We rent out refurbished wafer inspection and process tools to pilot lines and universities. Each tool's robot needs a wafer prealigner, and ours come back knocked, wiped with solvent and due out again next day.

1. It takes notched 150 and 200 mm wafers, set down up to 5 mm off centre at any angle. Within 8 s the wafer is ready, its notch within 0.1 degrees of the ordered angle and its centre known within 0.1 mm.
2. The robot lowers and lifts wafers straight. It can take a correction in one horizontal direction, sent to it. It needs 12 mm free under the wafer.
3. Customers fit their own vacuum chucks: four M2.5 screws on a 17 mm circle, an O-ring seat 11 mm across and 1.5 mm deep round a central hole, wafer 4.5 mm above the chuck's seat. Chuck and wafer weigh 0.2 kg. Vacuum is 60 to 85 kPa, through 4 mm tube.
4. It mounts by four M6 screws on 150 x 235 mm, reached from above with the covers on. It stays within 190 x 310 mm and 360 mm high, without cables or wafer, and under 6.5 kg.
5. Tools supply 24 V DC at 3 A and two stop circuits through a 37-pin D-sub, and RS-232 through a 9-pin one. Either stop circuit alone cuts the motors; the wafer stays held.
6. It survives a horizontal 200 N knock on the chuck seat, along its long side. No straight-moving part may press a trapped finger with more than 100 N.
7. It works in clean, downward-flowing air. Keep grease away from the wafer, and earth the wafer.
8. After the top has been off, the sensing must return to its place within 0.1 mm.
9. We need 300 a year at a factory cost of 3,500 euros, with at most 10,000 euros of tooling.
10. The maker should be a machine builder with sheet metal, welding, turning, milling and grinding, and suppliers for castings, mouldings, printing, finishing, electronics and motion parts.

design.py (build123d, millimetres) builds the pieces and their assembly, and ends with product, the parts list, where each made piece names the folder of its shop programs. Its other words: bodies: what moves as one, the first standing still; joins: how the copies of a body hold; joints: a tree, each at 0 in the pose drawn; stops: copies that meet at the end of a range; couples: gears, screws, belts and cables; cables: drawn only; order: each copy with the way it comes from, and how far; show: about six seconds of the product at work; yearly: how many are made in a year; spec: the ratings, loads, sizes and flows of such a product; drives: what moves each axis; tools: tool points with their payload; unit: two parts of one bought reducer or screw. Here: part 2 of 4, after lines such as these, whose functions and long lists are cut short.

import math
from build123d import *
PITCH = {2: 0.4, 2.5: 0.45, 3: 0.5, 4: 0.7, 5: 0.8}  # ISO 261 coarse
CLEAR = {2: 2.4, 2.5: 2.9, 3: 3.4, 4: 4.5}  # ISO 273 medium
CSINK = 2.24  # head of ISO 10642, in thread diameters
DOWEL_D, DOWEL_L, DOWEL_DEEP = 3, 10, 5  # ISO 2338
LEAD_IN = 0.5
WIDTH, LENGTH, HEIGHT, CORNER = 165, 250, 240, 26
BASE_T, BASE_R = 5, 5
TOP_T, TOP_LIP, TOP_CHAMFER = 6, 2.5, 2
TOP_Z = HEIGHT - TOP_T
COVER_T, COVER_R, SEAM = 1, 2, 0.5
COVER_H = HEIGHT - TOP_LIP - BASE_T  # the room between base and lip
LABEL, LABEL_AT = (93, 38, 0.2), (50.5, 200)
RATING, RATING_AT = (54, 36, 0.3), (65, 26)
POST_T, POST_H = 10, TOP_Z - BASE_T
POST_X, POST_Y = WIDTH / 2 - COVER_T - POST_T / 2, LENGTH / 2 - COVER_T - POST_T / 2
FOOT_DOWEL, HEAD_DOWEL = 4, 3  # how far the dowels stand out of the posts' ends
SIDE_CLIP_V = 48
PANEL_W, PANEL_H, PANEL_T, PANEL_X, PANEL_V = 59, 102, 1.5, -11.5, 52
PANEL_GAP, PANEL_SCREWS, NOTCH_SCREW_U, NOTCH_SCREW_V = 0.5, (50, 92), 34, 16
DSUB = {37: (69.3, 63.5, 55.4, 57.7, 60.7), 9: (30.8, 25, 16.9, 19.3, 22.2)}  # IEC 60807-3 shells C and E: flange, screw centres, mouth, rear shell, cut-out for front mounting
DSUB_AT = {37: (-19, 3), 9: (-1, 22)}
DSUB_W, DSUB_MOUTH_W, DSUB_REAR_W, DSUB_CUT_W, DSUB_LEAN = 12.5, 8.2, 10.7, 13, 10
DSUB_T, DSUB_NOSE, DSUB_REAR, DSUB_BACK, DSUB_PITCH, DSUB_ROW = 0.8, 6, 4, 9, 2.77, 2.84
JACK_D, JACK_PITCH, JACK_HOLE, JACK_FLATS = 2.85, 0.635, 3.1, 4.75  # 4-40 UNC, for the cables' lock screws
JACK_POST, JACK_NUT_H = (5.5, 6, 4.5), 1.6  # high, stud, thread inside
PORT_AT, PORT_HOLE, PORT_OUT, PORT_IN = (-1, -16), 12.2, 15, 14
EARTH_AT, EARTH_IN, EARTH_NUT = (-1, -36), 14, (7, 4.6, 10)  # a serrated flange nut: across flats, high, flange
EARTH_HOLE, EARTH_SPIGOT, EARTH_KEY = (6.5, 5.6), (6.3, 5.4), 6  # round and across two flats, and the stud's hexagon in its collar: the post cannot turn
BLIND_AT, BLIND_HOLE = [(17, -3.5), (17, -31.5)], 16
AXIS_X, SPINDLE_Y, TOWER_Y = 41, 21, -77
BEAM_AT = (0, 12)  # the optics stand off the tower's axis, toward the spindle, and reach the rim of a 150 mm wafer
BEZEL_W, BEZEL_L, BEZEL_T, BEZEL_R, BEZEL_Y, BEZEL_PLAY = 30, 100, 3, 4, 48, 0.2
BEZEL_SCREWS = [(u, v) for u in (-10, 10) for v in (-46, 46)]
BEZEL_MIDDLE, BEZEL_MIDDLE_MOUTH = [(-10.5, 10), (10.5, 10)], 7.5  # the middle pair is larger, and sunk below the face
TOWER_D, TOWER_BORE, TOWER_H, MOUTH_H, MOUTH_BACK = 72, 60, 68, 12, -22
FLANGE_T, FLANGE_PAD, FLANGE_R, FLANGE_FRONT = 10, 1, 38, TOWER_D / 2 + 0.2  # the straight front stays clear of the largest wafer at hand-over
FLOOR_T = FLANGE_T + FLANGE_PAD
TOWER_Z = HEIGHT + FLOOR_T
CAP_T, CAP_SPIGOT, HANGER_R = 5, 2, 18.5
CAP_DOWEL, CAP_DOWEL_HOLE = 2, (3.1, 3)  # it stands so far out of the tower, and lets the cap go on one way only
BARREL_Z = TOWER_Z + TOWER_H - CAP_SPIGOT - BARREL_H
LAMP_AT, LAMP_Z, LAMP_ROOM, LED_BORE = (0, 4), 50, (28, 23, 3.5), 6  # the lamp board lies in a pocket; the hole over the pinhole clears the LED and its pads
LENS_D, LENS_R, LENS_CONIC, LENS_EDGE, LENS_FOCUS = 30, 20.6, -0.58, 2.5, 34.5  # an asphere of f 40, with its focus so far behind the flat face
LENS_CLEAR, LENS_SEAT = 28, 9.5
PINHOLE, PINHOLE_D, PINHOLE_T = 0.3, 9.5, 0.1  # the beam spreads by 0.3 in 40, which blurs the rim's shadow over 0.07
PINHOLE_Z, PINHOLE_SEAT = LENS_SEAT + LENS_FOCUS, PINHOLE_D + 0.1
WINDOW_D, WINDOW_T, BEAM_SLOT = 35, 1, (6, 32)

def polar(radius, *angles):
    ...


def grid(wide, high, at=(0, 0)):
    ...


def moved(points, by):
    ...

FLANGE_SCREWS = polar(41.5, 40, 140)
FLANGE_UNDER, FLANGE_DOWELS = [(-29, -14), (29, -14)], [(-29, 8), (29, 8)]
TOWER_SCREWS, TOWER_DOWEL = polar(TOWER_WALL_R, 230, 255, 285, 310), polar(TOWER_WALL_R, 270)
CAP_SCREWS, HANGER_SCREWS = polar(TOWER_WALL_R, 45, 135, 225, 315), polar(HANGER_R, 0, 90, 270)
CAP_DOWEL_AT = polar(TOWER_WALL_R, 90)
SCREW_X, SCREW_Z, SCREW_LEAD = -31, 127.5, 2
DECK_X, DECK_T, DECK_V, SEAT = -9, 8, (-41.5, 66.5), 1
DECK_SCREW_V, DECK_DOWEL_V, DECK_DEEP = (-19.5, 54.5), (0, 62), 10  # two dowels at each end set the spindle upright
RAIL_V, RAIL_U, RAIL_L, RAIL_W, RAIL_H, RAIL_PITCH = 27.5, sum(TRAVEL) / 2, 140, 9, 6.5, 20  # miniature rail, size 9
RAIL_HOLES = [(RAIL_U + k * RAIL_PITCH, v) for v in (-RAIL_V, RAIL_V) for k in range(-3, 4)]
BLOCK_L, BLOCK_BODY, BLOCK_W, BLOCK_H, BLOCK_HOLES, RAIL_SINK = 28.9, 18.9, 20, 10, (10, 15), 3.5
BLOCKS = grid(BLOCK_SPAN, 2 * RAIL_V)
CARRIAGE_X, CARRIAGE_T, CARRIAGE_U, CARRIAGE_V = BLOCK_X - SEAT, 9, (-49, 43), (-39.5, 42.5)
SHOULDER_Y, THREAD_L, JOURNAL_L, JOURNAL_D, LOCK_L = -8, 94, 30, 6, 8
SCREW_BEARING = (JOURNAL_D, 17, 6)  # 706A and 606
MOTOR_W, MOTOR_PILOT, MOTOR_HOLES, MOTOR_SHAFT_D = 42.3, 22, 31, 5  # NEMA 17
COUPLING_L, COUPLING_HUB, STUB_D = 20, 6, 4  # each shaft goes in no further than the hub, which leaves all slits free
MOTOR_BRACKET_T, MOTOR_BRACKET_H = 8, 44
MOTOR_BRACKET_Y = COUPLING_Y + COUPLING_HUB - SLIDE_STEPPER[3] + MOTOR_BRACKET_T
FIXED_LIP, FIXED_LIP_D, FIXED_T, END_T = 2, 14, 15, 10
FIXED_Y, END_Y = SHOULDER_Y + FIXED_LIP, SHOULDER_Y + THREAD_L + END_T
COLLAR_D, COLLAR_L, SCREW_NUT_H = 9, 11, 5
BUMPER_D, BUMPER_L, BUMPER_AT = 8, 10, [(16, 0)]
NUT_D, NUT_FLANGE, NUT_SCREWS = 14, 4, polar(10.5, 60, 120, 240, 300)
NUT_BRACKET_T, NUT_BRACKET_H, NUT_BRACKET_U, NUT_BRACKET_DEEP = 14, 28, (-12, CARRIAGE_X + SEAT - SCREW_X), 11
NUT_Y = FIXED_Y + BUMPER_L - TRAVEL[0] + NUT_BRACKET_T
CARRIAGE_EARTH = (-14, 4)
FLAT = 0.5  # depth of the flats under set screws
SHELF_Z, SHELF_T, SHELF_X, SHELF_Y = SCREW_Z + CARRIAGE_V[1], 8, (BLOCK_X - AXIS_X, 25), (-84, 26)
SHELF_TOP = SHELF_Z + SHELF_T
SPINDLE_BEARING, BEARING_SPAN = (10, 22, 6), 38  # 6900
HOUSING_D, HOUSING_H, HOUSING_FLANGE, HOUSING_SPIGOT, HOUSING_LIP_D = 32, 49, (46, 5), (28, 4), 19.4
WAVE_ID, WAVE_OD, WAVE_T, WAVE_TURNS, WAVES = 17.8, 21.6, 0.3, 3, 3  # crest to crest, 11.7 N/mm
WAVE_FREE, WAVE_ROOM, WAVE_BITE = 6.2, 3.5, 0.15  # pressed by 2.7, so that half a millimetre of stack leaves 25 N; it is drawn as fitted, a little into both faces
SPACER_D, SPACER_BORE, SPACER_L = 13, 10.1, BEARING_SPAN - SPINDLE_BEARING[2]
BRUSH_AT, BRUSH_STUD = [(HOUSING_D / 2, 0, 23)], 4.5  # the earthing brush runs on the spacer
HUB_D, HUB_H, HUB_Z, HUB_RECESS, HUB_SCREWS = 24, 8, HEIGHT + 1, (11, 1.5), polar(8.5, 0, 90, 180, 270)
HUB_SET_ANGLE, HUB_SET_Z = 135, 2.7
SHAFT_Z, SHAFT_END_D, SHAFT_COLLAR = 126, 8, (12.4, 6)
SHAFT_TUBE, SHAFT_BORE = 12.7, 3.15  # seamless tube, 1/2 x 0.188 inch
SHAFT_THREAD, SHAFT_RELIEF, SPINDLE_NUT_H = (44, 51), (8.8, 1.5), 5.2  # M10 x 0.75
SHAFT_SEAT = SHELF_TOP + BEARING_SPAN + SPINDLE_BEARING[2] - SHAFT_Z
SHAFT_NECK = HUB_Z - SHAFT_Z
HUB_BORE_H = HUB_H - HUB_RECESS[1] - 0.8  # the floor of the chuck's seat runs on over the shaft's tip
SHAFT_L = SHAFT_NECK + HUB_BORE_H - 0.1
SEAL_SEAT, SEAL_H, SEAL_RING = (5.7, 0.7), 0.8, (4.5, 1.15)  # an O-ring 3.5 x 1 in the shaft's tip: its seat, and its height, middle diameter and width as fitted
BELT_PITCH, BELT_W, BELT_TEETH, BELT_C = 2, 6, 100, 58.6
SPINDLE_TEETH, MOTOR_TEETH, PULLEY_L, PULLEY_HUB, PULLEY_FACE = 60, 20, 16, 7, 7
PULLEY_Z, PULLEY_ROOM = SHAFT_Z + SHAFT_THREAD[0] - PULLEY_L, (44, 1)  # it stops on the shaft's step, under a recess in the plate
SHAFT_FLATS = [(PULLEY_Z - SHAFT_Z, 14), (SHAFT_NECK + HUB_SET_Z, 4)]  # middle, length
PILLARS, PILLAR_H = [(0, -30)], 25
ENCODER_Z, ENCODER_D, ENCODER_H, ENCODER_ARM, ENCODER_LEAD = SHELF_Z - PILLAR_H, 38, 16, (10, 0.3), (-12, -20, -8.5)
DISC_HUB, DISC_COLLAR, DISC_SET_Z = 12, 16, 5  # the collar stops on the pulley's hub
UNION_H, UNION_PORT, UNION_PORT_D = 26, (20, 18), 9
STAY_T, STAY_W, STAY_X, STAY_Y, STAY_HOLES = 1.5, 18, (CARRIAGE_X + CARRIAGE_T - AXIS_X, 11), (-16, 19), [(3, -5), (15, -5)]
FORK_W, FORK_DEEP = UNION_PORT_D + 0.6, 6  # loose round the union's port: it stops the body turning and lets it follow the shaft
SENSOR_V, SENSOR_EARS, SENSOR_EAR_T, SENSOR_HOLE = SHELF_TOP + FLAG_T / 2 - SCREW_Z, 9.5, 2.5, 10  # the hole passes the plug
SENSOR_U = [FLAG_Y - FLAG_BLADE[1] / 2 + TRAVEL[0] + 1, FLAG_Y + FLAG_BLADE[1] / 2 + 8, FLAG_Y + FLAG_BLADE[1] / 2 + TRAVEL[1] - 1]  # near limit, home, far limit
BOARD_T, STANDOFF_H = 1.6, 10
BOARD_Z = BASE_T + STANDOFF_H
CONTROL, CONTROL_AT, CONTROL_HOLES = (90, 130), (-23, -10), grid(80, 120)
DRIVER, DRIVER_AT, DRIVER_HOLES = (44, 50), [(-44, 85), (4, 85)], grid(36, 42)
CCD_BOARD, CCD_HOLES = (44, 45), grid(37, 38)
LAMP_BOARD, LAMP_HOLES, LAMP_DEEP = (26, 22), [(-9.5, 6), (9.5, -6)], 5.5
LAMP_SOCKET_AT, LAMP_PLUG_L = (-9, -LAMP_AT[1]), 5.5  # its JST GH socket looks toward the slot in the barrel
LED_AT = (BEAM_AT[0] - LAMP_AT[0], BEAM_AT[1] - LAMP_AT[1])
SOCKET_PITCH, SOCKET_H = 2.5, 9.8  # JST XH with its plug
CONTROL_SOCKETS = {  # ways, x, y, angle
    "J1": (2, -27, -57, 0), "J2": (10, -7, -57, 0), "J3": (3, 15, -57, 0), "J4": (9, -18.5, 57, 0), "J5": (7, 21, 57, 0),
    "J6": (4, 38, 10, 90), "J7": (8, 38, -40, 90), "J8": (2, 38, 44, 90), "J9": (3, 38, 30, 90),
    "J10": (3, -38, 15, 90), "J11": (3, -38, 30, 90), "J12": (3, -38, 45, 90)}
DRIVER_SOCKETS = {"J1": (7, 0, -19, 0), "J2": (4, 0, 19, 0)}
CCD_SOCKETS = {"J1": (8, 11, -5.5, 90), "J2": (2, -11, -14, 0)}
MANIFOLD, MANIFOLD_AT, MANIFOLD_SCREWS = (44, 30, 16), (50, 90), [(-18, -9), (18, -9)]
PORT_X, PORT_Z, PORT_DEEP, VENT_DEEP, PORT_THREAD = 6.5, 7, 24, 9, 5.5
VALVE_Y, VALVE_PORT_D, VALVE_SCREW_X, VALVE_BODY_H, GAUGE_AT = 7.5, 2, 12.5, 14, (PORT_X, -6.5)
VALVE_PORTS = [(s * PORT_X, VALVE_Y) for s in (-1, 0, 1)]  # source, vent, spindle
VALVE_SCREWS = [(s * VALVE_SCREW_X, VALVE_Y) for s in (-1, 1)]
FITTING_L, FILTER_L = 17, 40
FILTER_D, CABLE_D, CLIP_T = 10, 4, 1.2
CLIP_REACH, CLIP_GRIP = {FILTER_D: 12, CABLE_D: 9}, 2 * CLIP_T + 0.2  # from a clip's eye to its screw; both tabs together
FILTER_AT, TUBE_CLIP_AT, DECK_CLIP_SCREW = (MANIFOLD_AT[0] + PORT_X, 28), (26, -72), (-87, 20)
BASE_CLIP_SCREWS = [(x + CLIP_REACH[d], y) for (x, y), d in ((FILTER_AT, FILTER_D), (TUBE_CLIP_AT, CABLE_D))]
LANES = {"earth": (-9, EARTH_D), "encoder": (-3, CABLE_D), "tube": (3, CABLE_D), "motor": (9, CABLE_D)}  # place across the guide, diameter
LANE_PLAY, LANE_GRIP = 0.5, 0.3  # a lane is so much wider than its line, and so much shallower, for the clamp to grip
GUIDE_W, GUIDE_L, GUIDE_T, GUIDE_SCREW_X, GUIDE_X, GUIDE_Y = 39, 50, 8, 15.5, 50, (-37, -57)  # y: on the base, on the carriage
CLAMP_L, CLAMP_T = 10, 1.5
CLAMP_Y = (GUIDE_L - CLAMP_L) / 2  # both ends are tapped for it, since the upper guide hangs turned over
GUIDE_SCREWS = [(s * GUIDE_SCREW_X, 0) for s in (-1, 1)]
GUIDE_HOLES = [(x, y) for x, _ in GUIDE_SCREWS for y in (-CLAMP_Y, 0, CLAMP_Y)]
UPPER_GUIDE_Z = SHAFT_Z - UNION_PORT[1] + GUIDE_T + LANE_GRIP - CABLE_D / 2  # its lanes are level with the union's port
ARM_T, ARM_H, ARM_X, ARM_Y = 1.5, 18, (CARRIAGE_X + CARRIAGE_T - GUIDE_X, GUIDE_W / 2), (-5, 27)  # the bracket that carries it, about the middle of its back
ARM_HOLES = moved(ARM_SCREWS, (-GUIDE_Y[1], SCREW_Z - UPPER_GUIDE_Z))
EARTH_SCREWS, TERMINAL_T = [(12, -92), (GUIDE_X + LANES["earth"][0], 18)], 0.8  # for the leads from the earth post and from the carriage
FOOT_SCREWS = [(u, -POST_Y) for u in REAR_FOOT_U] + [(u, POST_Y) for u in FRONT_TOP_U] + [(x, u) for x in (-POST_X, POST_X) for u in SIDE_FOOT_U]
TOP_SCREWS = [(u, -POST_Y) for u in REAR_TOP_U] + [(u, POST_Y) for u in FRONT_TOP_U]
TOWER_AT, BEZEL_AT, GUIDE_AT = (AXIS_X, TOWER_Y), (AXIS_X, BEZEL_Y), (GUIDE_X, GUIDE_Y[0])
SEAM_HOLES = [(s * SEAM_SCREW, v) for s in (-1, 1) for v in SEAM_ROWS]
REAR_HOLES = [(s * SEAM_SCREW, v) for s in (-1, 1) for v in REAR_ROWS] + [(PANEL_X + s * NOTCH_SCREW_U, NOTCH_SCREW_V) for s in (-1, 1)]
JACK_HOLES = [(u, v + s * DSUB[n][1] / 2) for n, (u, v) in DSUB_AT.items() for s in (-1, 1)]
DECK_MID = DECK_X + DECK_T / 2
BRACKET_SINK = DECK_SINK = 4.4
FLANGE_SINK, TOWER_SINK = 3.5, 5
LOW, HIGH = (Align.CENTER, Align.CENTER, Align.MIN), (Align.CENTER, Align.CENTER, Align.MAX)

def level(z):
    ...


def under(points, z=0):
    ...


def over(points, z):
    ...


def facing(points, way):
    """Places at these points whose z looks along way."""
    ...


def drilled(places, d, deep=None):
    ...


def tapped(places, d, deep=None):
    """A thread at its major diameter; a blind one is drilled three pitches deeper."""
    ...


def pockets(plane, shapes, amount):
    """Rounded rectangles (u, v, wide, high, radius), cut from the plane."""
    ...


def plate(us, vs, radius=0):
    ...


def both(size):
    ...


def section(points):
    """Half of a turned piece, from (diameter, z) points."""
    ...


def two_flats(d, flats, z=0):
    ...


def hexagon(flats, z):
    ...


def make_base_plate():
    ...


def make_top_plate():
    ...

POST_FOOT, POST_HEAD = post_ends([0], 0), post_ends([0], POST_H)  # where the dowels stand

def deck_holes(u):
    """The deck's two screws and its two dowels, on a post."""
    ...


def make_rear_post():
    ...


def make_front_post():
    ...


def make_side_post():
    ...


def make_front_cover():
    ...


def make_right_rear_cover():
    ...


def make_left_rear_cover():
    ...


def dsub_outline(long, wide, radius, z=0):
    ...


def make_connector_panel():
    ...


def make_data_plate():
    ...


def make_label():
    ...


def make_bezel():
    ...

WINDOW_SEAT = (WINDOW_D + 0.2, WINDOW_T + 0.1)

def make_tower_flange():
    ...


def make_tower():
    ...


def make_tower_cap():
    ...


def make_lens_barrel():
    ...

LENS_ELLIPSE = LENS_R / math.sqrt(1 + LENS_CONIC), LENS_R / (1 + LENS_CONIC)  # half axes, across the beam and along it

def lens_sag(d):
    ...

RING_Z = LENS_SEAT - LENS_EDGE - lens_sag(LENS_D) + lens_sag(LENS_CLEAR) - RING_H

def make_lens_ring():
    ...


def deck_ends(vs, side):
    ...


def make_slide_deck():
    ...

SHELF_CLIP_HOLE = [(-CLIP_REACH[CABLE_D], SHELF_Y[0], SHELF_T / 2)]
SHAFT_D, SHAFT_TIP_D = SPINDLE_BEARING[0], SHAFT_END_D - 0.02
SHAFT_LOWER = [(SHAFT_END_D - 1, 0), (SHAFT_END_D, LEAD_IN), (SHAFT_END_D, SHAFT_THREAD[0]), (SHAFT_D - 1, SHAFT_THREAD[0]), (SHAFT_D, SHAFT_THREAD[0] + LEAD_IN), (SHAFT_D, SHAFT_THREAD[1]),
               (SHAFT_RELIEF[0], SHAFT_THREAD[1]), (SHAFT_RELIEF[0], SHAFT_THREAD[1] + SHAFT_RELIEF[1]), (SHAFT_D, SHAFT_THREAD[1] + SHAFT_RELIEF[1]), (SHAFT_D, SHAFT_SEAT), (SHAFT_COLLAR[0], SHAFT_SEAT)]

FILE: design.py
SHAFT_UPPER = [(SHAFT_COLLAR[0], SHAFT_SEAT + SHAFT_COLLAR[1]), (SHAFT_D, SHAFT_SEAT + SHAFT_COLLAR[1]), (SHAFT_D, SHAFT_NECK), (SHAFT_TIP_D, SHAFT_NECK), (SHAFT_TIP_D, SHAFT_L - LEAD_IN), (SHAFT_TIP_D - 1, SHAFT_L)]


def make_spindle_shaft():
    seat, deep = SEAL_SEAT
    with BuildPart() as shaft:
        revolve(section(SHAFT_LOWER + SHAFT_UPPER + [(seat, SHAFT_L), (seat, SHAFT_L - deep), (SHAFT_BORE, SHAFT_L - deep), (SHAFT_BORE, 0)]), Axis.Z)
        tapped(under([(0, 0)]), 5, PORT_THREAD)  # for the rotary union
        for z, length in SHAFT_FLATS:  # for the set screws of encoder, pulley and hub
            with Locations((SHAFT_END_D / 2 - FLAT, 0, z)):
                Box(SHAFT_D, SHAFT_D, length, align=(Align.MIN, Align.CENTER, Align.CENTER), mode=Mode.SUBTRACT)
    return shaft.part


HUB_PROFILE = [(SHAFT_END_D, 0), (HUB_D - 1, 0), (HUB_D, LEAD_IN), (HUB_D, HUB_H - LEAD_IN), (HUB_D - 1, HUB_H), (HUB_RECESS[0] + 0.6, HUB_H), (HUB_RECESS[0], HUB_H - 0.3),
               (HUB_RECESS[0], HUB_H - HUB_RECESS[1]), (SHAFT_BORE, HUB_H - HUB_RECESS[1]), (SHAFT_BORE, HUB_BORE_H), (SHAFT_END_D, HUB_BORE_H)]
HUB_SET = [(*polar(HUB_D / 2, HUB_SET_ANGLE)[0], HUB_SET_Z)]


# The unit ends at its hub. The user fits the chuck for 150 or 200 mm wafers: four M2.5, a face seal in the recess, and 4.5 mm
# of height, which puts the wafer midway between the tower's floor and the lens barrel.
def make_hub():
    with BuildPart() as hub:
        revolve(section(HUB_PROFILE), Axis.Z)
        tapped(over(HUB_SCREWS, HUB_H), 2.5)  # the chuck's screws
        drilled(facing(HUB_SET, (*HUB_SET[0][:2], 0)), 3, HUB_D / 2)  # M3 set screw
    return hub.part


def fork(u, v):
    """The union stay's fork, open toward +v."""
    return u, v + STAY_W - FORK_DEEP, FORK_W, STAY_W + FORK_W, FORK_W / 2


def make_union_stay():
    (back, tip), (rear, front) = STAY_X, STAY_Y
    with BuildPart() as stay:
        with BuildSketch() as plan:
            Polygon((tip, rear), (tip, rear + STAY_T), (back + STAY_T, rear + STAY_T), (back + STAY_T, front), (back, front), (back, rear), align=None)
            fillet(plan.vertices().sort_by_distance((back, rear, 0))[0], 2 * STAY_T)
            fillet(plan.vertices().sort_by_distance((back + STAY_T, rear + STAY_T, 0))[0], STAY_T)
        extrude(amount=STAY_W / 2, both=True)
        pockets(Plane.XZ.offset(-rear), [fork(0, 0)], -STAY_T)
        drilled(facing([(back + STAY_T, *p) for p in STAY_HOLES], (1, 0, 0)), CLEAR[3], STAY_T)
    return stay.part


# ================================================================ loop, vacuum and boards
def guide_outline():
    return plate(both(GUIDE_W), both(GUIDE_L), 2)


def make_loop_guide():
    with BuildPart() as guide:
        extrude(guide_outline(), amount=GUIDE_T)
        for x, d in LANES.values():
            with Locations((x, 0, GUIDE_T)):
                Box(d + LANE_PLAY, GUIDE_L, d - LANE_GRIP, align=HIGH, mode=Mode.SUBTRACT)
        tapped(over(GUIDE_HOLES, GUIDE_T), 3)
    return guide.part


def clamp_outline():
    with BuildSketch() as outline:
        RectangleRounded(GUIDE_W, CLAMP_L, 2)
        with Locations(*GUIDE_SCREWS):
            Circle(CLEAR[3] / 2, mode=Mode.SUBTRACT)
    return outline.sketch


def make_loop_clamp():
    with BuildPart() as clamp:
        extrude(clamp_outline(), amount=CLAMP_T)
    return clamp.part


def make_loop_bracket():
    (back, tip), (rear, front) = ARM_X, ARM_Y
    with BuildPart() as bracket:
        with BuildSketch(Plane.XZ.offset(-front)) as angle:
            Polygon((back, 0), (tip, 0), (tip, ARM_T), (back + ARM_T, ARM_T), (back + ARM_T, ARM_H), (back, ARM_H), align=None)
            fillet(angle.vertices().sort_by_distance((back, 0, 0))[0], 2 * ARM_T)
            fillet(angle.vertices().sort_by_distance((back + ARM_T, ARM_T, 0))[0], ARM_T)
        extrude(amount=front - rear)
        drilled(over(GUIDE_SCREWS, ARM_T), CLEAR[3])
        drilled(facing([(back + ARM_T, *p) for p in ARM_HOLES], (1, 0, 0)), CLEAR[3], ARM_T)
    return bracket.part


def manifold_outline():
    return plate(both(MANIFOLD[0]), both(MANIFOLD[1]), 2)


MANIFOLD_PORTS = [(s * PORT_X, -MANIFOLD[1] / 2, PORT_Z) for s in (-1, 1)]  # to the vacuum port, and through the filter to the spindle
VENT_PORT = [(0, MANIFOLD[1] / 2, PORT_Z)]  # switched off, the valve lets air in here and frees the wafer


def make_manifold():
    with BuildPart() as block:
        extrude(manifold_outline(), amount=MANIFOLD[2])
        for ports, deep in ((facing(MANIFOLD_PORTS, (0, -1, 0)), PORT_DEEP), (facing(VENT_PORT, (0, 1, 0)), VENT_DEEP)):  # M5 ports and their galleries
            drilled(ports, 5, PORT_THREAD)
            drilled(ports, 5 - PITCH[5], deep)
        drilled(over(VALVE_PORTS, MANIFOLD[2]), VALVE_PORT_D, MANIFOLD[2] - PORT_Z)
        tapped(over([GAUGE_AT], MANIFOLD[2]), 5, PORT_THREAD)
        tapped(over(VALVE_SCREWS, MANIFOLD[2]), 3, 7.5)
        drilled(over(MANIFOLD_SCREWS, MANIFOLD[2]), CLEAR[3])
    return block.part


BOARD_R, BOARD_HOLE = 2, {3: 3.2, 2.5: 2.7}


def board(size, holes, screw):
    with BuildPart() as bare:
        extrude(plate(both(size[0]), both(size[1]), BOARD_R), amount=BOARD_T)
        drilled(over(holes, BOARD_T), BOARD_HOLE[screw])
    return bare.part


def make_control_board():
    return board(CONTROL, CONTROL_HOLES, 3)


def make_driver_board():
    return board(DRIVER, DRIVER_HOLES, 3)


def make_sensor_board():
    return board(CCD_BOARD, CCD_HOLES, 2.5)


def make_lamp_board():
    return board(LAMP_BOARD, LAMP_HOLES, 2.5)


# ================================================================ bought: fasteners
KEY = {2: 1.5, 2.5: 2, 3: 2.5, 4: 3}


def shank(d, length):
    return [(d, LEAD_IN * d / 5 - length), (0.8 * d, -length), (0, -length)]


def make_cap_screw(d, length):
    head = {2.5: 4.5, 3: 5.5, 4: 7}[d]
    with BuildPart() as screw:
        revolve(section([(0, d), (0.9 * head, d), (head, 0.9 * d), (head, 0), (d, 0)] + shank(d, length)), Axis.Z)
        extrude(hexagon(KEY[d], d), amount=-d / 2, mode=Mode.SUBTRACT)
    return screw.part


def make_flat_screw(d, length):
    with BuildPart() as screw:
        revolve(section([(0, 0), (CSINK * d, 0), (d, (1 - CSINK) * d / 2)] + shank(d, length)), Axis.Z)
        extrude(hexagon({2: 1.3, 2.5: 1.5, 3: 2, 4: 2.5}[d], 0), amount=-0.4 * d, mode=Mode.SUBTRACT)
    return screw.part


def make_pan_screw(d, length):
    head, high = {2.5: (5, 2.1), 3: (5.6, 2.4), 4: (8, 3.1)}[d]
    with BuildPart() as screw:
        Cylinder(head / 2, high, align=LOW)
        fillet(screw.edges().sort_by(Axis.Z)[-1], 0.55 * high)
        revolve(section([(0, 0), (d, 0)] + shank(d, length)), Axis.Z)
        with Locations((0, 0, high)):  # cross recess
            Box(d, d / 5, high, mode=Mode.SUBTRACT)
            Box(d / 5, d, high, mode=Mode.SUBTRACT)
    return screw.part


def make_set_screw(d, length):
    with BuildPart() as screw:
        revolve(section([(0, 0), (d, 0)] + shank(d, length)), Axis.Z)
        extrude(hexagon(d / 2, 0), amount=-2, mode=Mode.SUBTRACT)
    return screw.part


def make_nut(d, flats, high):
    with BuildPart() as nut:
        extrude(hexagon(flats, 0), amount=high)
        Hole(d / 2)
    return nut.part


def make_flange_nut():  # the teeth under its flange bite into the panel and the terminal
    flats, high, flange = EARTH_NUT
    with BuildPart() as nut:
        extrude(hexagon(flats, 0), amount=high)
        revolve(section([(0, 0), (flange, 0), (flange, 0.8), (flats, 1.5), (0, 1.5)]), Axis.Z)
        Hole(2)
    return nut.part


def make_dowel():
    with BuildPart() as pin:
        Cylinder(DOWEL_D / 2, DOWEL_L, align=LOW)
        chamfer(pin.edges().filter_by(GeomType.CIRCLE), 0.3)
    return pin.part


def make_standoff(d, flats, high, stud, deep):
    with BuildPart() as standoff:
        extrude(hexagon(flats, 0), amount=high)
        Cylinder(d / 2, stud, align=HIGH)
        drilled(over([(0, 0)], high), d, deep)
    return standoff.part


def make_spindle_lock_nut():  # size KM0, with a friction ring
    with BuildPart() as nut:
        revolve(section([(SHAFT_D, 0), (13.5, 0), (18, 1.3), (18, SPINDLE_NUT_H), (SHAFT_D, SPINDLE_NUT_H)]), Axis.Z)
        with PolarLocations(9, 4):
            Box(3, 3, 2 * SPINDLE_NUT_H, mode=Mode.SUBTRACT)
    return nut.part


def make_screw_lock_nut():  # a set screw locks it through a brass pad
    with BuildPart() as nut:
        Cylinder(6.75, SCREW_NUT_H, align=LOW)
        Box(12, 12, 2 * SCREW_NUT_H, mode=Mode.INTERSECT)
        Hole(JOURNAL_D / 2)
        drilled(facing([(6, 0, SCREW_NUT_H / 2)], (1, 0, 0)), 1.5, 1.5)
    return nut.part


def make_circlip():  # DIN 471 6 x 0.7
    with BuildPart() as ring:
        with BuildSketch():
            with Locations((0, 0.26)):
                Circle(3.9)
            with Locations((-1.95, -1.7), (1.95, -1.7)):
                Rectangle(2.4, 5.5, align=(Align.CENTER, Align.MAX))
            Circle(5.55, mode=Mode.INTERSECT)
            Circle(2.85, mode=Mode.SUBTRACT)
            Rectangle(1.5, 8, align=(Align.CENTER, Align.MAX), mode=Mode.SUBTRACT)
            with Locations((-1.95, -3.9), (1.95, -3.9)):
                Circle(0.6, mode=Mode.SUBTRACT)
        extrude(amount=0.7)
    return ring.part


def make_wave_washer():
    rise = (WAVE_ROOM + 2 * WAVE_BITE - WAVE_T / 2) / WAVE_TURNS  # from turn to turn, whose crests are joined
    wave, angles = (rise - WAVE_T / 2) / 2, [math.radians(5 + 10 * i) for i in range(36)]
    with BuildPart() as washer:
        for k in range(WAVE_TURNS):
            points = [(a, k * rise + wave + wave * math.cos(WAVES * a + k * math.pi)) for a in angles]
            rims = [Edge.make_spline([(d / 2 * math.cos(a), d / 2 * math.sin(a), z) for a, z in points], periodic=True) for d in (WAVE_ID, WAVE_OD)]
            extrude(Face.make_surface_from_curves(*rims), amount=WAVE_T, dir=(0, 0, 1))
    return washer.part


def make_hub_seal():  # drawn as pressed between the shaft's tip and the hub
    with BuildPart() as ring:
        with BuildSketch(Plane.XZ):
            with Locations((SEAL_RING[0] / 2, SEAL_H / 2)):
                SlotOverall(SEAL_RING[1], SEAL_H)
        revolve(axis=Axis.Z)
    return ring.part


def clip_eye(d):
    return d / 2 + CLIP_T


def make_clip(d):
    r, b = (d + CLIP_T) / 2, 1 + CLIP_T / 2
    upper, end = CLIP_GRIP - CLIP_T / 2, CLIP_REACH[d] + 4
    fall = math.degrees(math.asin((clip_eye(d) - upper - b) / (r + b)))
    bend = polar(r + b, fall)[0][0]
    with BuildPart() as band:
        with BuildLine(Plane.XZ) as path:
            Line((end, CLIP_T / 2), (0, CLIP_T / 2))
            CenterArc((0, clip_eye(d)), r, -90, -270 - fall)
            CenterArc((bend, upper + b), b, 180 - fall, 90 + fall)
            Line((bend, upper), (end, upper))
        with BuildSketch(Plane(origin=(end, 0, CLIP_T / 2), x_dir=(0, 1, 0), z_dir=(-1, 0, 0))):
            Rectangle(8, CLIP_T)
        sweep(path=path.line)
        drilled(over([(CLIP_REACH[d], 0)], 0), CLEAR[3], 5)
    return band.part


# ================================================================ bought: bearings and drives
def ball_row(bore, outside, wide, play=0):
    with BuildSketch(Plane.XZ) as ball:
        with Locations(((bore + outside) / 4, wide / 2)):
            Circle((outside - bore) / 8 + play)
    return ball.sketch


def make_inner_ring(bore, outside, wide):
    with BuildPart() as ring:
        Cylinder((bore + 0.32 * (outside - bore)) / 2, wide, align=LOW)
        Hole(bore / 2)
        revolve(ball_row(bore, outside, wide, 0.03), Axis.Z, mode=Mode.SUBTRACT)
    return ring.part


def make_outer_ring(bore, outside, wide):
    shield, rim = bore + 0.32 * (outside - bore) + 0.1, outside - 0.32 * (outside - bore)
    with BuildPart() as ring:
        revolve(section([(outside, 0), (outside, wide), (rim, wide), (rim, wide - 0.3), (shield, wide - 0.3), (shield, 0.3), (rim, 0.3), (rim, 0)]), Axis.Z)
        revolve(ball_row(bore, outside, wide), Axis.Z)
    return ring.part


def rail_section(play):
    w, n, h = RAIL_W / 2 + play, 3.7 + play, RAIL_H
    half = [(w, -play), (w, 0.45 * h), (n, 0.58 * h), (n, 0.68 * h), (w, 0.8 * h), (w, 0.95 * h + play), (w - 0.05 * h, h + play)]
    with BuildSketch(Plane.YZ) as outline:
        Polygon(*half, *[(-u, v) for u, v in half[::-1]], align=None)
    return outline.sketch


def make_rail():
    with BuildPart() as rail:
        extrude(rail_section(0), amount=RAIL_L / 2, both=True)
        with Locations((0, 0, RAIL_H)):
            with GridLocations(RAIL_PITCH, 1, len(RAIL_HOLES) // 2, 1):
                CounterBoreHole(1.75, 3, RAIL_SINK)
    return rail.part


def make_rail_block():
    with BuildPart() as block:
        with Locations((0, 0, 2)):
            Box(BLOCK_BODY, BLOCK_W, BLOCK_H - 2, align=LOW)
            Box(BLOCK_L, BLOCK_W - 0.6, BLOCK_H - 2.4, align=LOW)  # end caps
        extrude(rail_section(0.15), amount=RAIL_L / 2, both=True, mode=Mode.SUBTRACT)
        drilled(over(grid(*BLOCK_HOLES), BLOCK_H), 3, 3)
    return block.part


def make_ball_screw():
    j, end, groove = JOURNAL_D, -JOURNAL_L - COUPLING_HUB, THREAD_L + SCREW_BEARING[2]
    with BuildPart() as screw:
        revolve(section([(0, end), (STUB_D - 1, end), (STUB_D, end + LEAD_IN), (STUB_D, -JOURNAL_L), (j, -JOURNAL_L), (j, 0), (8, 0), (8, THREAD_L), (j, THREAD_L), (j, groove), (5.7, groove), (5.7, groove + 0.8),
                         (j, groove + 0.8), (j, groove + 2.5), (j - 1, groove + 3), (0, groove + 3)]), Axis.Z)
    return screw.part


def make_ball_nut():
    with BuildPart() as nut:
        Cylinder(13.5, NUT_FLANGE, align=LOW)
        Box(18, 30, 2 * NUT_FLANGE, mode=Mode.INTERSECT)
        Cylinder(NUT_D / 2, 12, align=HIGH)
        Hole(4)
        drilled(over(NUT_SCREWS, NUT_FLANGE), CLEAR[3])
    return nut.part


def make_coupling():
    with BuildPart() as coupling:
        Cylinder(8, COUPLING_L, align=LOW)
        drilled(under([(0, 0)]), MOTOR_SHAFT_D, COUPLING_HUB)
        Hole(STUB_D / 2)
        with Locations((0, 0, COUPLING_L / 2)):  # wider between the hubs
            Cylinder(2.75, COUPLING_L - 2 * COUPLING_HUB, mode=Mode.SUBTRACT)
        for k in range(4):  # the slits that let it flex
            with Locations(Location((0, 0, 7 + 2 * k), (0, 0, 90 * k)) * Pos(6, 0)):
                Box(18, 18, 0.5, mode=Mode.SUBTRACT)
        with Locations((5, 0, 3), (5, 0, COUPLING_L - 3)):  # clamp slits and their screws
            Box(10, 0.8, 6, mode=Mode.SUBTRACT)
            Cylinder(1.25, 8, rotation=(90, 0, 0))
    return coupling.part


def make_bumper():
    with BuildPart() as bumper:
        Cylinder(BUMPER_D / 2, BUMPER_L, align=LOW)
        fillet(bumper.edges().sort_by(Axis.Z)[-1], 1)
        Cylinder(1.5, 6, align=HIGH)
    return bumper.part


def motor_outline(z):
    with BuildSketch(level(z)) as outline:
        Rectangle(MOTOR_W, MOTOR_W)
        chamfer(outline.vertices(), 4.5)
    return outline.sketch


def motor_lead(motor):
    length, _, rear, _ = motor
    return 0, -MOTOR_W / 2 - 4, rear / 2 - length


def make_motor_caps(motor):
    length, front, rear, _ = motor
    with BuildPart() as caps:
        extrude(motor_outline(0), amount=-front)
        Cylinder(MOTOR_PILOT / 2, 2, align=LOW)
        drilled(over([(0, 0)], 2), MOTOR_SHAFT_D + 0.2, front + 1)
        drilled(over(grid(MOTOR_HOLES, MOTOR_HOLES), 0), 3, 4.5)
        extrude(motor_outline(-length), amount=rear)
        with Locations(motor_lead(motor)):  # its keyed socket with the plug
            Box(10, 5, 5, align=(Align.CENTER, Align.MIN, Align.CENTER))
    return caps.part


def make_motor_stator(motor):
    length, front, rear, _ = motor
    with BuildPart() as stator:
        extrude(motor_outline(rear - length), amount=length - front - rear)
    return stator.part


def make_motor_shaft(motor):
    d, (_, front, _, length) = MOTOR_SHAFT_D, motor
    with BuildPart() as shaft:
        revolve(section([(0, 1.2 - front), (d, 1.2 - front), (d, length - 0.3), (d - 0.6, length), (0, length)]), Axis.Z)
        with Locations((0, d / 2 - FLAT, length)):
            Box(d, d, 15, align=(Align.CENTER, Align.MIN, Align.MAX), mode=Mode.SUBTRACT)
    return shaft.part


PITCH_LINE = 0.254  # the belt's cords lie this far outside a pulley's teeth
PULLEYS = {SPINDLE_TEETH: (SHAFT_END_D, 20, 42, 4), MOTOR_TEETH: (MOTOR_SHAFT_D, 16, 16, 3)}  # bore, hub, flanges, set screw


def pitch_radius(teeth):
    return teeth * BELT_PITCH / (2 * math.pi)


def make_pulley(teeth):
    bore, hub, flange, screw = PULLEYS[teeth]
    tips = pitch_radius(teeth) - PITCH_LINE
    with BuildPart() as pulley:
        Cylinder(hub / 2, PULLEY_HUB, align=LOW)
        with Locations((0, 0, PULLEY_HUB), (0, 0, PULLEY_L - 1)):
            Cylinder(flange / 2, 1, align=LOW)
        with BuildSketch(level(PULLEY_HUB + 1)):
            Circle(tips)
            with PolarLocations(tips, teeth):
                SlotOverall(1.5, 1.2, mode=Mode.SUBTRACT)
        extrude(amount=PULLEY_FACE)
        Hole(bore / 2)
        drilled(facing([(hub / 2, 0, PULLEY_HUB / 2)], (1, 0, 0)), screw, hub / 2)
    return pulley.part


def belt_point(s, h):
    """The point s along the belt from the top of the large pulley, and h outside its pitch line."""
    r1, r2 = pitch_radius(SPINDLE_TEETH), pitch_radius(MOTOR_TEETH)
    a = math.asin((r1 - r2) / BELT_C)
    run, wrap = BELT_C * math.cos(a), r2 * (math.pi - 2 * a)
    if s < run:
        return (r1 + h) * math.sin(a) + s * math.cos(a), (r1 + h) * math.cos(a) - s * math.sin(a)
    if s < run + wrap:
        t = math.pi / 2 - a - (s - run) / r2
        return BELT_C + (r2 + h) * math.cos(t), (r2 + h) * math.sin(t)
    if s < 2 * run + wrap:
        s -= run + wrap
        return BELT_C + (r2 + h) * math.sin(a) - s * math.cos(a), -(r2 + h) * math.cos(a) - s * math.sin(a)
    t = a - math.pi / 2 - (s - 2 * run - wrap) / r1
    return (r1 + h) * math.cos(t), (r1 + h) * math.sin(t)


def make_belt():
    tooth, back = [(-0.68, 0), (-0.48, 0.47), (-0.22, 0.7), (0.22, 0.7), (0.48, 0.47), (0.68, 0)], 0.38
    r1, r2 = pitch_radius(SPINDLE_TEETH) + back, pitch_radius(MOTOR_TEETH) + back
    a = math.degrees(math.asin((r1 - r2) / BELT_C))
    with BuildPart() as belt:
        with BuildSketch():
            with BuildLine():
                large = CenterArc((0, 0), r1, 90 - a, 180 + 2 * a)
                small = CenterArc((BELT_C, 0), r2, a - 90, 180 - 2 * a)
                Line(large @ 1, small @ 0)
                Line(small @ 1, large @ 0)
            make_face()
            Polygon(*[belt_point((k + 0.5) * BELT_PITCH + u, -PITCH_LINE - deep) for k in range(BELT_TEETH) for u, deep in tooth][::-1], align=None, mode=Mode.SUBTRACT)
        extrude(amount=BELT_W / 2, both=True)
    return belt.part


# ================================================================ bought: sensors, optics and vacuum
def make_encoder_case():  # it rides on its own bearings, so the shaft centres it
    with BuildPart() as case:
        with BuildSketch():  # the spring arm that keeps it from turning
            SlotCenterPoint((0, PILLARS[0][1] / 2), PILLARS[0], ENCODER_ARM[0])
        extrude(amount=-ENCODER_ARM[1])
        with Locations((0, 0, -ENCODER_ARM[1])):
            Cylinder(ENCODER_D / 2, ENCODER_H - ENCODER_ARM[1], align=HIGH)
        with Locations(ENCODER_LEAD):  # its keyed socket with the plug
            Box(8, 12, 8, align=(Align.CENTER, Align.MIN, Align.CENTER))
        with Locations((0, 0, -9)):  # room for the code disc
            Cylinder(13, 3, mode=Mode.SUBTRACT)
        Hole(DISC_HUB / 2 + 0.05)
        drilled(over(PILLARS, 0), CLEAR[3])
    return case.part


def make_encoder_disc():  # with its hollow shaft and collar
    with BuildPart() as disc:
        with Locations((0, 0, 1)):
            Cylinder(DISC_HUB / 2, ENCODER_H + 1, align=HIGH)
            Cylinder(DISC_COLLAR / 2, PULLEY_Z - ENCODER_Z - 1, align=LOW)
        with Locations((0, 0, -9)):
            Cylinder(12.5, 0.6)
        Hole(SHAFT_END_D / 2 + 0.01)
        drilled(facing([(DISC_COLLAR / 2, 0, DISC_SET_Z)], (1, 0, 0)), 3, DISC_COLLAR / 2)
    return disc.part


def make_earth_brush():
    with BuildPart() as brush:
        extrude(hexagon(7, 0), amount=2.5)
        Cylinder(2, BRUSH_STUD, align=HIGH)
        Cylinder(1, (HOUSING_D - SPACER_D) / 2, align=HIGH)  # the tuft of carbon fibres
    return brush.part


def make_union_rotor():
    with BuildPart() as rotor:
        Cylinder(2.5, 4, align=LOW)
        extrude(hexagon(8, 0), amount=-4)
        Cylinder(2.5, 14, align=HIGH)
        Hole(1.25)
    return rotor.part

def make_union_body():
    reach, drop = UNION_PORT
    with BuildPart() as body:
        with Locations((0, 0, -5)):
            Cylinder(8, UNION_H - 5, align=HIGH)
        with BuildSketch(Plane.XZ) as port:
            with Locations((0, -drop)):
                Circle(UNION_PORT_D / 2)
        extrude(amount=reach)
        drilled(over([(0, 0)], 0), 5.1, drop + 1.25)
        drilled(facing([(0, -reach, -drop)], (0, -1, 0)), 2.5, reach)
        drilled(facing([(0, -reach, -drop)], (0, -1, 0)), 4, 12)
    return body.part


def make_limit_sensor():
    with BuildPart() as sensor:
        Box(6, 2 * SENSOR_EARS + 6, SENSOR_EAR_T, align=LOW)
        with Locations((0, -4.5), (0, 4.5)):  # lamp and receiver
            Box(6, 4, 8.5, align=LOW)
        drilled(over([(0, -SENSOR_EARS), (0, SENSOR_EARS)], 0), 3.2)
    return sensor.part


def make_lead_bush():
    with BuildPart() as bush:
        revolve(section([(2.5, -1), (SENSOR_HOLE + 3, -1), (SENSOR_HOLE + 3, 0), (SENSOR_HOLE + 0.4, 0), (SENSOR_HOLE + 0.4, DECK_T - 1), (SENSOR_HOLE - 1, DECK_T - 0.2), (2.5, DECK_T - 0.2)]), Axis.Z)
    return bush.part


def make_lens():
    with BuildPart() as lens:
        with BuildSketch(Plane.XZ):
            with Locations((0, LENS_ELLIPSE[1] - LENS_EDGE - lens_sag(LENS_D))):
                Ellipse(*LENS_ELLIPSE)
            Rectangle(LENS_D / 2, LENS_D, align=(Align.MIN, Align.MAX), mode=Mode.INTERSECT)
        revolve(axis=Axis.Z)
    return lens.part


def make_pinhole():
    with BuildPart() as foil:
        Cylinder(PINHOLE_D / 2, PINHOLE_T, align=LOW)
        Hole(PINHOLE / 2)
    return foil.part


def make_window():
    with BuildPart() as window:
        Cylinder(WINDOW_D / 2, WINDOW_T, align=LOW)
    return window.part


def make_line_sensor():
    with BuildPart() as ccd:
        Box(10.2, 41.6, 3.6, align=LOW)
        with Locations((0, 0, 3.6)):  # the glass over the row of cells
            Box(6, 36, 0.3, align=LOW)
    return ccd.part


def make_led():
    with BuildPart() as led:
        Cylinder(1.9, 1, align=LOW)
        Cylinder(1.5, 3.7, align=LOW)
        with Locations((0, 0, 3.7)):
            Sphere(1.5)
    return led.part


def make_socket(ways):
    length = (ways - 1) * SOCKET_PITCH
    with BuildPart() as socket:
        with Locations((0, -0.5)):
            Box(length + 4.9, 5.75, 7, align=LOW)
        Box(length + 3.2, 4.1, SOCKET_H, align=LOW)  # the crimp plug
        with Locations((-length / 2, 2.2), (length / 2, 2.2)):  # its keys
            Box(0.8, 1, SOCKET_H - 1, align=LOW)
    return socket.part


def make_lamp_socket():  # with its plug
    with BuildPart() as socket:
        with Locations((0.45, 0)):
            Box(4.05, 5.75, 4.25, align=LOW)
        with Locations((0, 0, 0.5)):
            Box(LAMP_PLUG_L, 3.75, 3.2, align=(Align.MIN, Align.CENTER, Align.MIN))
    return socket.part


def make_valve():
    with BuildPart() as valve:
        Box(32, 15, VALVE_BODY_H, align=LOW)
        Box(18, 15, 38, align=LOW)  # coil
        fillet(valve.edges().filter_by(Axis.Z), 1.5)
        drilled(under(moved(VALVE_PORTS, (0, -VALVE_Y))), VALVE_PORT_D, 6)
        drilled(under(moved(VALVE_SCREWS, (0, -VALVE_Y))), CLEAR[3])
    return valve.part


def make_vacuum_sensor():
    with BuildPart() as sensor:
        Cylinder(2.5, 4, align=HIGH)
        extrude(hexagon(9, 0), amount=5)
        Cylinder(4.5, 22, align=LOW)
        drilled(under([(0, 0)], -4), 1.5, 8)
    return sensor.part


def make_fitting():
    with BuildPart() as fitting:
        Cylinder(2.5, 4, align=HIGH)
        extrude(hexagon(10, 0), amount=8)
        Cylinder(4.75, FITTING_L - 2, align=LOW)
        Cylinder(4, FITTING_L, align=LOW)
        Hole(1.25)
        drilled(over([(0, 0)], FITTING_L), 4, 14)
    return fitting.part


def make_vent_filter():
    with BuildPart() as vent:
        Cylinder(2.5, 4, align=HIGH)
        extrude(hexagon(8, 0), amount=4)
        Cylinder(3.5, 12, align=LOW)  # the sintered element
        drilled(under([(0, 0)], -4), 2.5, 14)
    return vent.part


def make_filter():
    with BuildPart() as case:
        Cylinder(FILTER_D / 2, FILTER_L - 6)
        Cylinder(4, FILTER_L)
        Hole(2)
    return case.part


# ================================================================ bought: on the panel (its face is z = 0)
def dsub_mouth(ways, z, wall=0):
    return dsub_outline(DSUB[ways][2] + 2 * wall, DSUB_MOUTH_W + 2 * wall, 2.4 + wall, z)


def make_dsub_shell(ways):
    flange, screws, _, rear, _ = DSUB[ways]
    with BuildPart() as shell:
        extrude(plate(both(DSUB_W), both(flange), 1), amount=DSUB_T)
        extrude(dsub_mouth(ways, DSUB_T, 0.4), amount=DSUB_NOSE)
        extrude(dsub_outline(rear, DSUB_REAR_W, 3.5), amount=-DSUB_REAR)
        extrude(dsub_mouth(ways, -DSUB_REAR), amount=DSUB_REAR + DSUB_T + DSUB_NOSE, mode=Mode.SUBTRACT)
        drilled(over([(0, -screws / 2), (0, screws / 2)], DSUB_T), JACK_HOLE)
    return shell.part


def dsub_contacts(ways):
    return [(row * DSUB_ROW / 2, (k - (count - 1) / 2) * DSUB_PITCH) for row, count in ((-1, ways // 2 + 1), (1, ways // 2)) for k in range(count)]


def make_dsub_insert(ways):
    with BuildPart() as insert:
        extrude(dsub_mouth(ways, DSUB_T), amount=-DSUB_T - DSUB_BACK)
        drilled(over(dsub_contacts(ways), DSUB_T), 1, DSUB_NOSE)
    return insert.part


def make_dsub_pins(ways):
    with BuildPart() as pins:
        with Locations(*over(dsub_contacts(ways), DSUB_T - DSUB_NOSE)):
            Cylinder(0.5, 2 * DSUB_NOSE - 0.7, align=LOW)
    return pins.part


def make_bulkhead():
    with BuildPart() as fitting:
        extrude(hexagon(14, 0), amount=4)
        Cylinder(6, PORT_IN, align=HIGH)
        Cylinder(5.5, PORT_OUT - 4, align=LOW)
        Hole(2)
        drilled(over([(0, 0)], PORT_OUT - 4), 6, 4)
    return fitting.part


def make_bulkhead_collar():
    with BuildPart() as collar:
        revolve(section([(4, PORT_OUT - 7), (6, PORT_OUT - 7), (6, PORT_OUT - 3), (10, PORT_OUT - 3), (10, PORT_OUT - 0.5), (9, PORT_OUT), (5, PORT_OUT), (4, PORT_OUT - 0.5)]), Axis.Z)
    return collar.part


def make_earth_stud():
    with BuildPart() as stud:
        revolve(section([(0, -EARTH_IN), (4, -EARTH_IN), (4, 7), (9.5, 7), (9.5, 8.5), (6, 8.5), (6, 18), (4, 18), (4, 9), (0, 9)]), Axis.Z)
        extrude(hexagon(EARTH_KEY, 7), amount=-3)
    return stud.part


def make_earth_collar():
    with BuildPart() as collar:
        revolve(section([(0, 0), (10.5, 0), (9.5, 7), (0, 7)]), Axis.Z)
        extrude(two_flats(*EARTH_SPIGOT), amount=0.2 - PANEL_T)
        Hole(2)
        extrude(hexagon(EARTH_KEY, 7), amount=-3, mode=Mode.SUBTRACT)
    return collar.part


def make_earth_knob():
    with BuildPart() as knob:
        revolve(section([(6, 8.5), (11.5, 8.5), (11.5, 19), (10, 20), (6, 20)]), Axis.Z)
        with Locations((0, 0, 10)):  # flutes
            with PolarLocations(5.9, 16):
                Cylinder(0.5, 10, align=LOW, mode=Mode.SUBTRACT)
    return knob.part


TERMINAL_L = 14


def make_terminal():
    with BuildPart() as tag:
        Cylinder(4, TERMINAL_T, align=LOW)
        Box(8, 3.5, TERMINAL_T, align=(Align.MIN, Align.CENTER, Align.MIN))
        with BuildSketch(Plane.YZ.offset(TERMINAL_L)):  # crimp barrel
            with Locations((0, 1.75)):
                Circle(1.75)
        extrude(amount=7 - TERMINAL_L)
        Hole(2.15)
    return tag.part


def make_blind_grommet():
    with BuildPart() as grommet:
        Cylinder(11, 4, align=LOW)
        fillet(grommet.edges().sort_by(Axis.Z)[-1], 3.5)
        revolve(section([(12, 0), (BLIND_HOLE, 0), (BLIND_HOLE, -PANEL_T), (BLIND_HOLE + 2, -PANEL_T), (BLIND_HOLE - 1, -4), (12, -4)]), Axis.Z)
    return grommet.part


# ================================================================ where the groups lie
def frame(origin, x, z):
    return Plane(origin, x, z).location


def wall(turn, inside):
    """An upright piece on the base, its z pointing out of the box."""
    return Rot(0, 0, turn) * frame((0, -inside, BASE_T), (1, 0, 0), (0, -1, 0))


def on_screw(y):
    """Across the ball screw, z pointing to the rear."""
    return frame((SCREW_X, y, SCREW_Z), (1, 0, 0), (0, -1, 0))


def on_spindle(z):
    return Pos(AXIS_X, SPINDLE_Y, z)


def on_tower(z):
    return Pos(AXIS_X, TOWER_Y, z)


def sockets(ways):
    return [place * Location((x, y, BOARD_T), (0, 0, a)) for place, table in BOARDS for n, x, y, a in table.values() if n == ways]


FLIP = Rot(180, 0, 0)
REAR, FRONT = wall(0, POST_Y - POST_T / 2), wall(180, POST_Y - POST_T / 2)
RIGHT, LEFT = wall(90, POST_X - POST_T / 2), wall(270, POST_X - POST_T / 2)
CORNER_AT, UPSIDE_DOWN = Pos(WIDTH / 2, -LENGTH / 2, BASE_T), Pos(0, 0, COVER_H + 2 * BASE_T) * Rot(0, 180, 0)
PANEL = REAR * Pos(PANEL_X, PANEL_V, POST_T)
FACE = PANEL * Pos(0, 0, PANEL_T)
DECK = frame((DECK_X, 0, SCREW_Z), (0, 1, 0), (1, 0, 0))
CARRIAGE = frame((CARRIAGE_X, 0, SCREW_Z), (0, 1, 0), (1, 0, 0))
NUT_BRACKET = on_screw(NUT_Y - NUT_BRACKET_T) * FLIP
END_SUPPORT = on_screw(END_Y - END_T) * FLIP
SLIDE_MOTOR = frame((SCREW_X, MOTOR_BRACKET_Y - MOTOR_BRACKET_T, SCREW_Z), (0, 0, 1), (0, 1, 0))
SPIN_MOTOR = on_spindle(SHELF_TOP) * Pos(0, -BELT_C) * Rot(0, 180, 0)
SHELF, BARREL, FLANGE = on_spindle(SHELF_Z), on_tower(BARREL_Z), on_tower(HEIGHT)
CAP = on_tower(TOWER_Z + TOWER_H)
SPINDLE_PULLEY = on_spindle(PULLEY_Z) * Rot(0, 0, HUB_SET_ANGLE)
DISC = on_spindle(ENCODER_Z) * Rot(0, 0, HUB_SET_ANGLE)
MOTOR_PULLEY = on_spindle(PULLEY_Z) * Location((0, -BELT_C, 0), (0, 0, 90))
BEAM = Pos(*BEAM_AT)
CCD_PLACE = FLANGE * BEAM * Rot(0, 180, 0)
LAMP_PLACE = BARREL * Pos(*LAMP_AT, LAMP_Z)
LAMP_SOCKET = LAMP_PLACE * Location((*LAMP_SOCKET_AT, BOARD_T), (0, 0, 180))
ARM = Pos(GUIDE_X, GUIDE_Y[1], UPPER_GUIDE_Z)
GUIDES = [Pos(*GUIDE_AT, BASE_T), ARM * FLIP]
CLAMPS = [guide * Pos(0, s * CLAMP_Y, GUIDE_T) for guide, s in zip(GUIDES, (1, -1))]
BLOCK = Pos(*MANIFOLD_AT, BASE_T)
BOARDS = [(Pos(*CONTROL_AT, BOARD_Z), CONTROL_SOCKETS), *[(Pos(*at, BOARD_Z), DRIVER_SOCKETS) for at in DRIVER_AT], (CCD_PLACE, CCD_SOCKETS)]
FILTER_CLIP = Pos(*FILTER_AT, BASE_T)
CLIP_SCREWS = [  # on the base, the left and right posts, the deck and the spindle plate
    Pos(*BASE_CLIP_SCREWS[1], BASE_T), *[side * frame((0, SIDE_CLIP_V, 0), tab, (0, 0, -1)) for side, tab in ((LEFT, (0, -1, 0)), (RIGHT, (-1, 0, 0)))],
    DECK * Pos(*DECK_CLIP_SCREW, DECK_T), SHELF * frame(SHELF_CLIP_HOLE[0], (-1, 0, 0), (0, -1, 0))]
CLIPS = [place * Pos(-CLIP_REACH[CABLE_D], 0) for place in CLIP_SCREWS]
TERMINALS = [  # on the base for the earth post and for the carriage, on the carriage, and on the earth post
    *[Location((*at, BASE_T), (0, 0, turn)) for at, turn in zip(EARTH_SCREWS, (180, 270))], CARRIAGE * Location((*CARRIAGE_EARTH, CARRIAGE_T), (0, 0, 270)),
    FACE * frame((*EARTH_AT, -PANEL_T - EARTH_NUT[1]), (-1, 0, 0), (0, 0, -1))]

if __name__ == "__main__":
    front_cover, side_post, driver, dowel, rail, rail_block = make_front_cover(), make_side_post(), make_driver_board(), make_dowel(), make_rail(), make_rail_block()
    small_inner, small_outer = make_inner_ring(*SCREW_BEARING), make_outer_ring(*SCREW_BEARING)
    large_inner, large_outer = make_inner_ring(*SPINDLE_BEARING), make_outer_ring(*SPINDLE_BEARING)
    thrust = [on_screw(SHOULDER_Y - k * SCREW_BEARING[2]) for k in range(2)]
    journals = [on_spindle(SHELF_TOP + k * BEARING_SPAN) for k in range(2)]

    def copies(piece, base, places):
        return [base * place * piece for place in places]

    assembly = Compound(children=[
        make_base_plate(),  # Base plate-1
        REAR * make_rear_post(),  # Rear post-1
        FRONT * make_front_post(),  # Front post-1
        *[place * side_post for place in (RIGHT, LEFT)],  # Side post
        *copies(make_flat_screw(4, 12), Pos(), under(FOOT_SCREWS)),  # Post screw
        *[side * p * Pos(0, 0, FOOT_DOWEL - DOWEL_L) * dowel for side in (REAR, FRONT, RIGHT, LEFT) for p in facing(POST_FOOT, (0, -1, 0))],  # Foot dowel
        *[side * p * Pos(0, 0, HEAD_DOWEL - DOWEL_L) * dowel for side in (REAR, FRONT) for p in facing(POST_HEAD, (0, 1, 0))],  # Top dowel
        Pos(0, 0, TOP_Z) * make_top_plate(),  # Top plate-1
        *copies(make_flat_screw(3, 12), Pos(), over(TOP_SCREWS, HEIGHT)),  # Top screw
        Pos(*BEZEL_AT, HEIGHT - BEZEL_T) * make_bezel(),  # Bezel-1
        *copies(make_flat_screw(2.5, 6), Pos(*BEZEL_AT), over(BEZEL_SCREWS, HEIGHT)),  # Bezel screw
        *copies(make_flat_screw(3, 6), Pos(*BEZEL_AT), over(BEZEL_MIDDLE, HEIGHT - (BEZEL_MIDDLE_MOUTH - CSINK * 3) / 2)),  # Bezel middle screw
        CORNER_AT * make_right_rear_cover(),  # Right rear cover-1
        UPSIDE_DOWN * CORNER_AT * make_left_rear_cover(),  # Left rear cover-1
        *[Rot(0, 0, 180) * turn * CORNER_AT * front_cover for turn in (UPSIDE_DOWN, Pos())],  # Front cover
        *copies(make_pan_screw(3, 6), Pos(), [side * p for side, holes in ((REAR, REAR_HOLES), (FRONT, SEAM_HOLES), (RIGHT, SEAM_HOLES), (LEFT, SEAM_HOLES)) for p in over(holes, POST_T + COVER_T)]),  # Cover screw
        frame((WIDTH / 2, *LABEL_AT), (0, 1, 0), (1, 0, 0)) * make_label(),  # Warning label-1
        frame((WIDTH / 2, *RATING_AT), (0, 1, 0), (1, 0, 0)) * make_data_plate(),  # Data plate-1

        PANEL * make_connector_panel(),  # Connector panel-1
        *copies(make_pan_screw(3, 6), FACE, over(grid(*PANEL_SCREWS), 0)),  # Panel screw
        FACE * Pos(*DSUB_AT[37]) * make_dsub_shell(37),  # Host plug shell-1
        FACE * Pos(*DSUB_AT[37]) * make_dsub_insert(37),  # Host plug insert-1
        FACE * Pos(*DSUB_AT[37]) * make_dsub_pins(37),  # Host plug pins-1
        FACE * Pos(*DSUB_AT[9]) * make_dsub_shell(9),  # Serial plug shell-1
        FACE * Pos(*DSUB_AT[9]) * make_dsub_insert(9),  # Serial plug insert-1
        FACE * Pos(*DSUB_AT[9]) * make_dsub_pins(9),  # Serial plug pins-1
        *copies(make_standoff(JACK_D, JACK_FLATS, *JACK_POST), FACE, over(JACK_HOLES, DSUB_T)),  # Jack post
        *copies(make_nut(JACK_D, JACK_FLATS, JACK_NUT_H), PANEL, under(JACK_HOLES)),  # Jack nut
        FACE * Pos(*PORT_AT) * make_bulkhead(),  # Vacuum port-1
        FACE * Pos(*PORT_AT) * make_bulkhead_collar(),  # Vacuum port collar-1
        PANEL * Pos(*PORT_AT) * FLIP * make_nut(12, 14, 4),  # Vacuum port nut-1
        FACE * Pos(*EARTH_AT) * make_earth_stud(),  # Earth post-1
        FACE * Pos(*EARTH_AT) * make_earth_collar(),  # Earth post collar-1
        FACE * Pos(*EARTH_AT) * make_earth_knob(),  # Earth post knob-1
        *copies(make_flange_nut(), PANEL, under([EARTH_AT]) + under([EARTH_AT], -EARTH_NUT[1] - TERMINAL_T)),  # Earth nut
        *copies(make_terminal(), Pos(), TERMINALS),  # Ring terminal
        *copies(make_pan_screw(4, 5), Pos(), [place * Pos(0, 0, TERMINAL_T) for place in TERMINALS[:3]]),  # Earth screw
        *copies(make_blind_grommet(), FACE, over(BLIND_AT, 0)),  # Blind grommet

        FLANGE * make_tower_flange(),  # Tower flange-1
        *copies(make_cap_screw(3, 12), FLANGE, over(FLANGE_SCREWS, FLANGE_T - FLANGE_SINK) + under(FLANGE_UNDER, -TOP_T)),  # Flange screw
        *copies(dowel, FLANGE, over(FLANGE_DOWELS, DOWEL_DEEP - DOWEL_L)),  # Flange dowel
        on_tower(TOWER_Z - WINDOW_SEAT[1]) * BEAM * make_window(),  # Window-1
        CCD_PLACE * make_sensor_board(),  # Sensor board-1
        FLANGE * BEAM * make_line_sensor(),  # Line sensor-1
        *copies(make_pan_screw(2.5, 6), CCD_PLACE, over(CCD_HOLES, BOARD_T)),  # Sensor board screw
        on_tower(TOWER_Z) * make_tower(),  # Tower-1
        *copies(make_cap_screw(3, 12), FLANGE, under(TOWER_SCREWS, TOWER_SINK)),  # Tower screw
        *copies(dowel, FLANGE, over(TOWER_DOWEL, FLOOR_T + DOWEL_DEEP - DOWEL_L)),  # Tower dowel
        CAP * make_tower_cap(),  # Tower cap-1
        *copies(dowel, CAP, over(CAP_DOWEL_AT, CAP_DOWEL - DOWEL_L)),  # Cap dowel
        *copies(make_flat_screw(2, 10), CAP, over(CAP_SCREWS, CAP_T)),  # Cap screw
        *copies(make_flat_screw(3, 12), CAP, over(HANGER_SCREWS, CAP_T)),  # Barrel screw
        BARREL * make_lens_barrel(),  # Lens barrel-1
        BARREL * Pos(*BEAM_AT, LENS_SEAT) * make_lens(),  # Lens-1
        BARREL * Pos(*BEAM_AT, RING_Z) * make_lens_ring(),  # Lens ring-1
        BARREL * Pos(*BEAM_AT, PINHOLE_Z - PINHOLE_T) * make_pinhole(),  # Pinhole-1
        LAMP_PLACE * make_lamp_board(),  # Lamp board-1
        LAMP_SOCKET * make_lamp_socket(),  # Lamp socket-1
        LAMP_PLACE * Pos(*LED_AT) * FLIP * make_led(),  # LED-1
        *copies(make_pan_screw(2.5, 6), LAMP_PLACE, over(LAMP_HOLES, BOARD_T)),  # Lamp board screw

        DECK * make_slide_deck(),  # Slide deck-1
        *[DECK * p * Pos(0, 0, -DOWEL_DEEP) * dowel for s in (-1, 1) for p in facing(deck_ends(DECK_DOWEL_V, s), (s, 0, 0))],  # Deck dowel
        *copies(make_cap_screw(4, 14), Pos(), [side * p for side, u in ((REAR, DECK_MID), (FRONT, -DECK_MID)) for p in over(deck_holes(u)[0], POST_T - DECK_SINK)]),  # Deck screw
        *copies(rail, DECK, over([(RAIL_U, -RAIL_V), (RAIL_U, RAIL_V)], DECK_T - SEAT)),  # Rail
        *copies(rail_block, DECK, over(BLOCKS, DECK_T - SEAT)),  # Rail block
        *copies(make_cap_screw(3, 8), DECK, over(RAIL_HOLES, DECK_T - SEAT + RAIL_H - RAIL_SINK)),  # Rail screw
        *copies(make_limit_sensor(), DECK, over([(u, SENSOR_V) for u in SENSOR_U], DECK_T)),  # Slide sensor
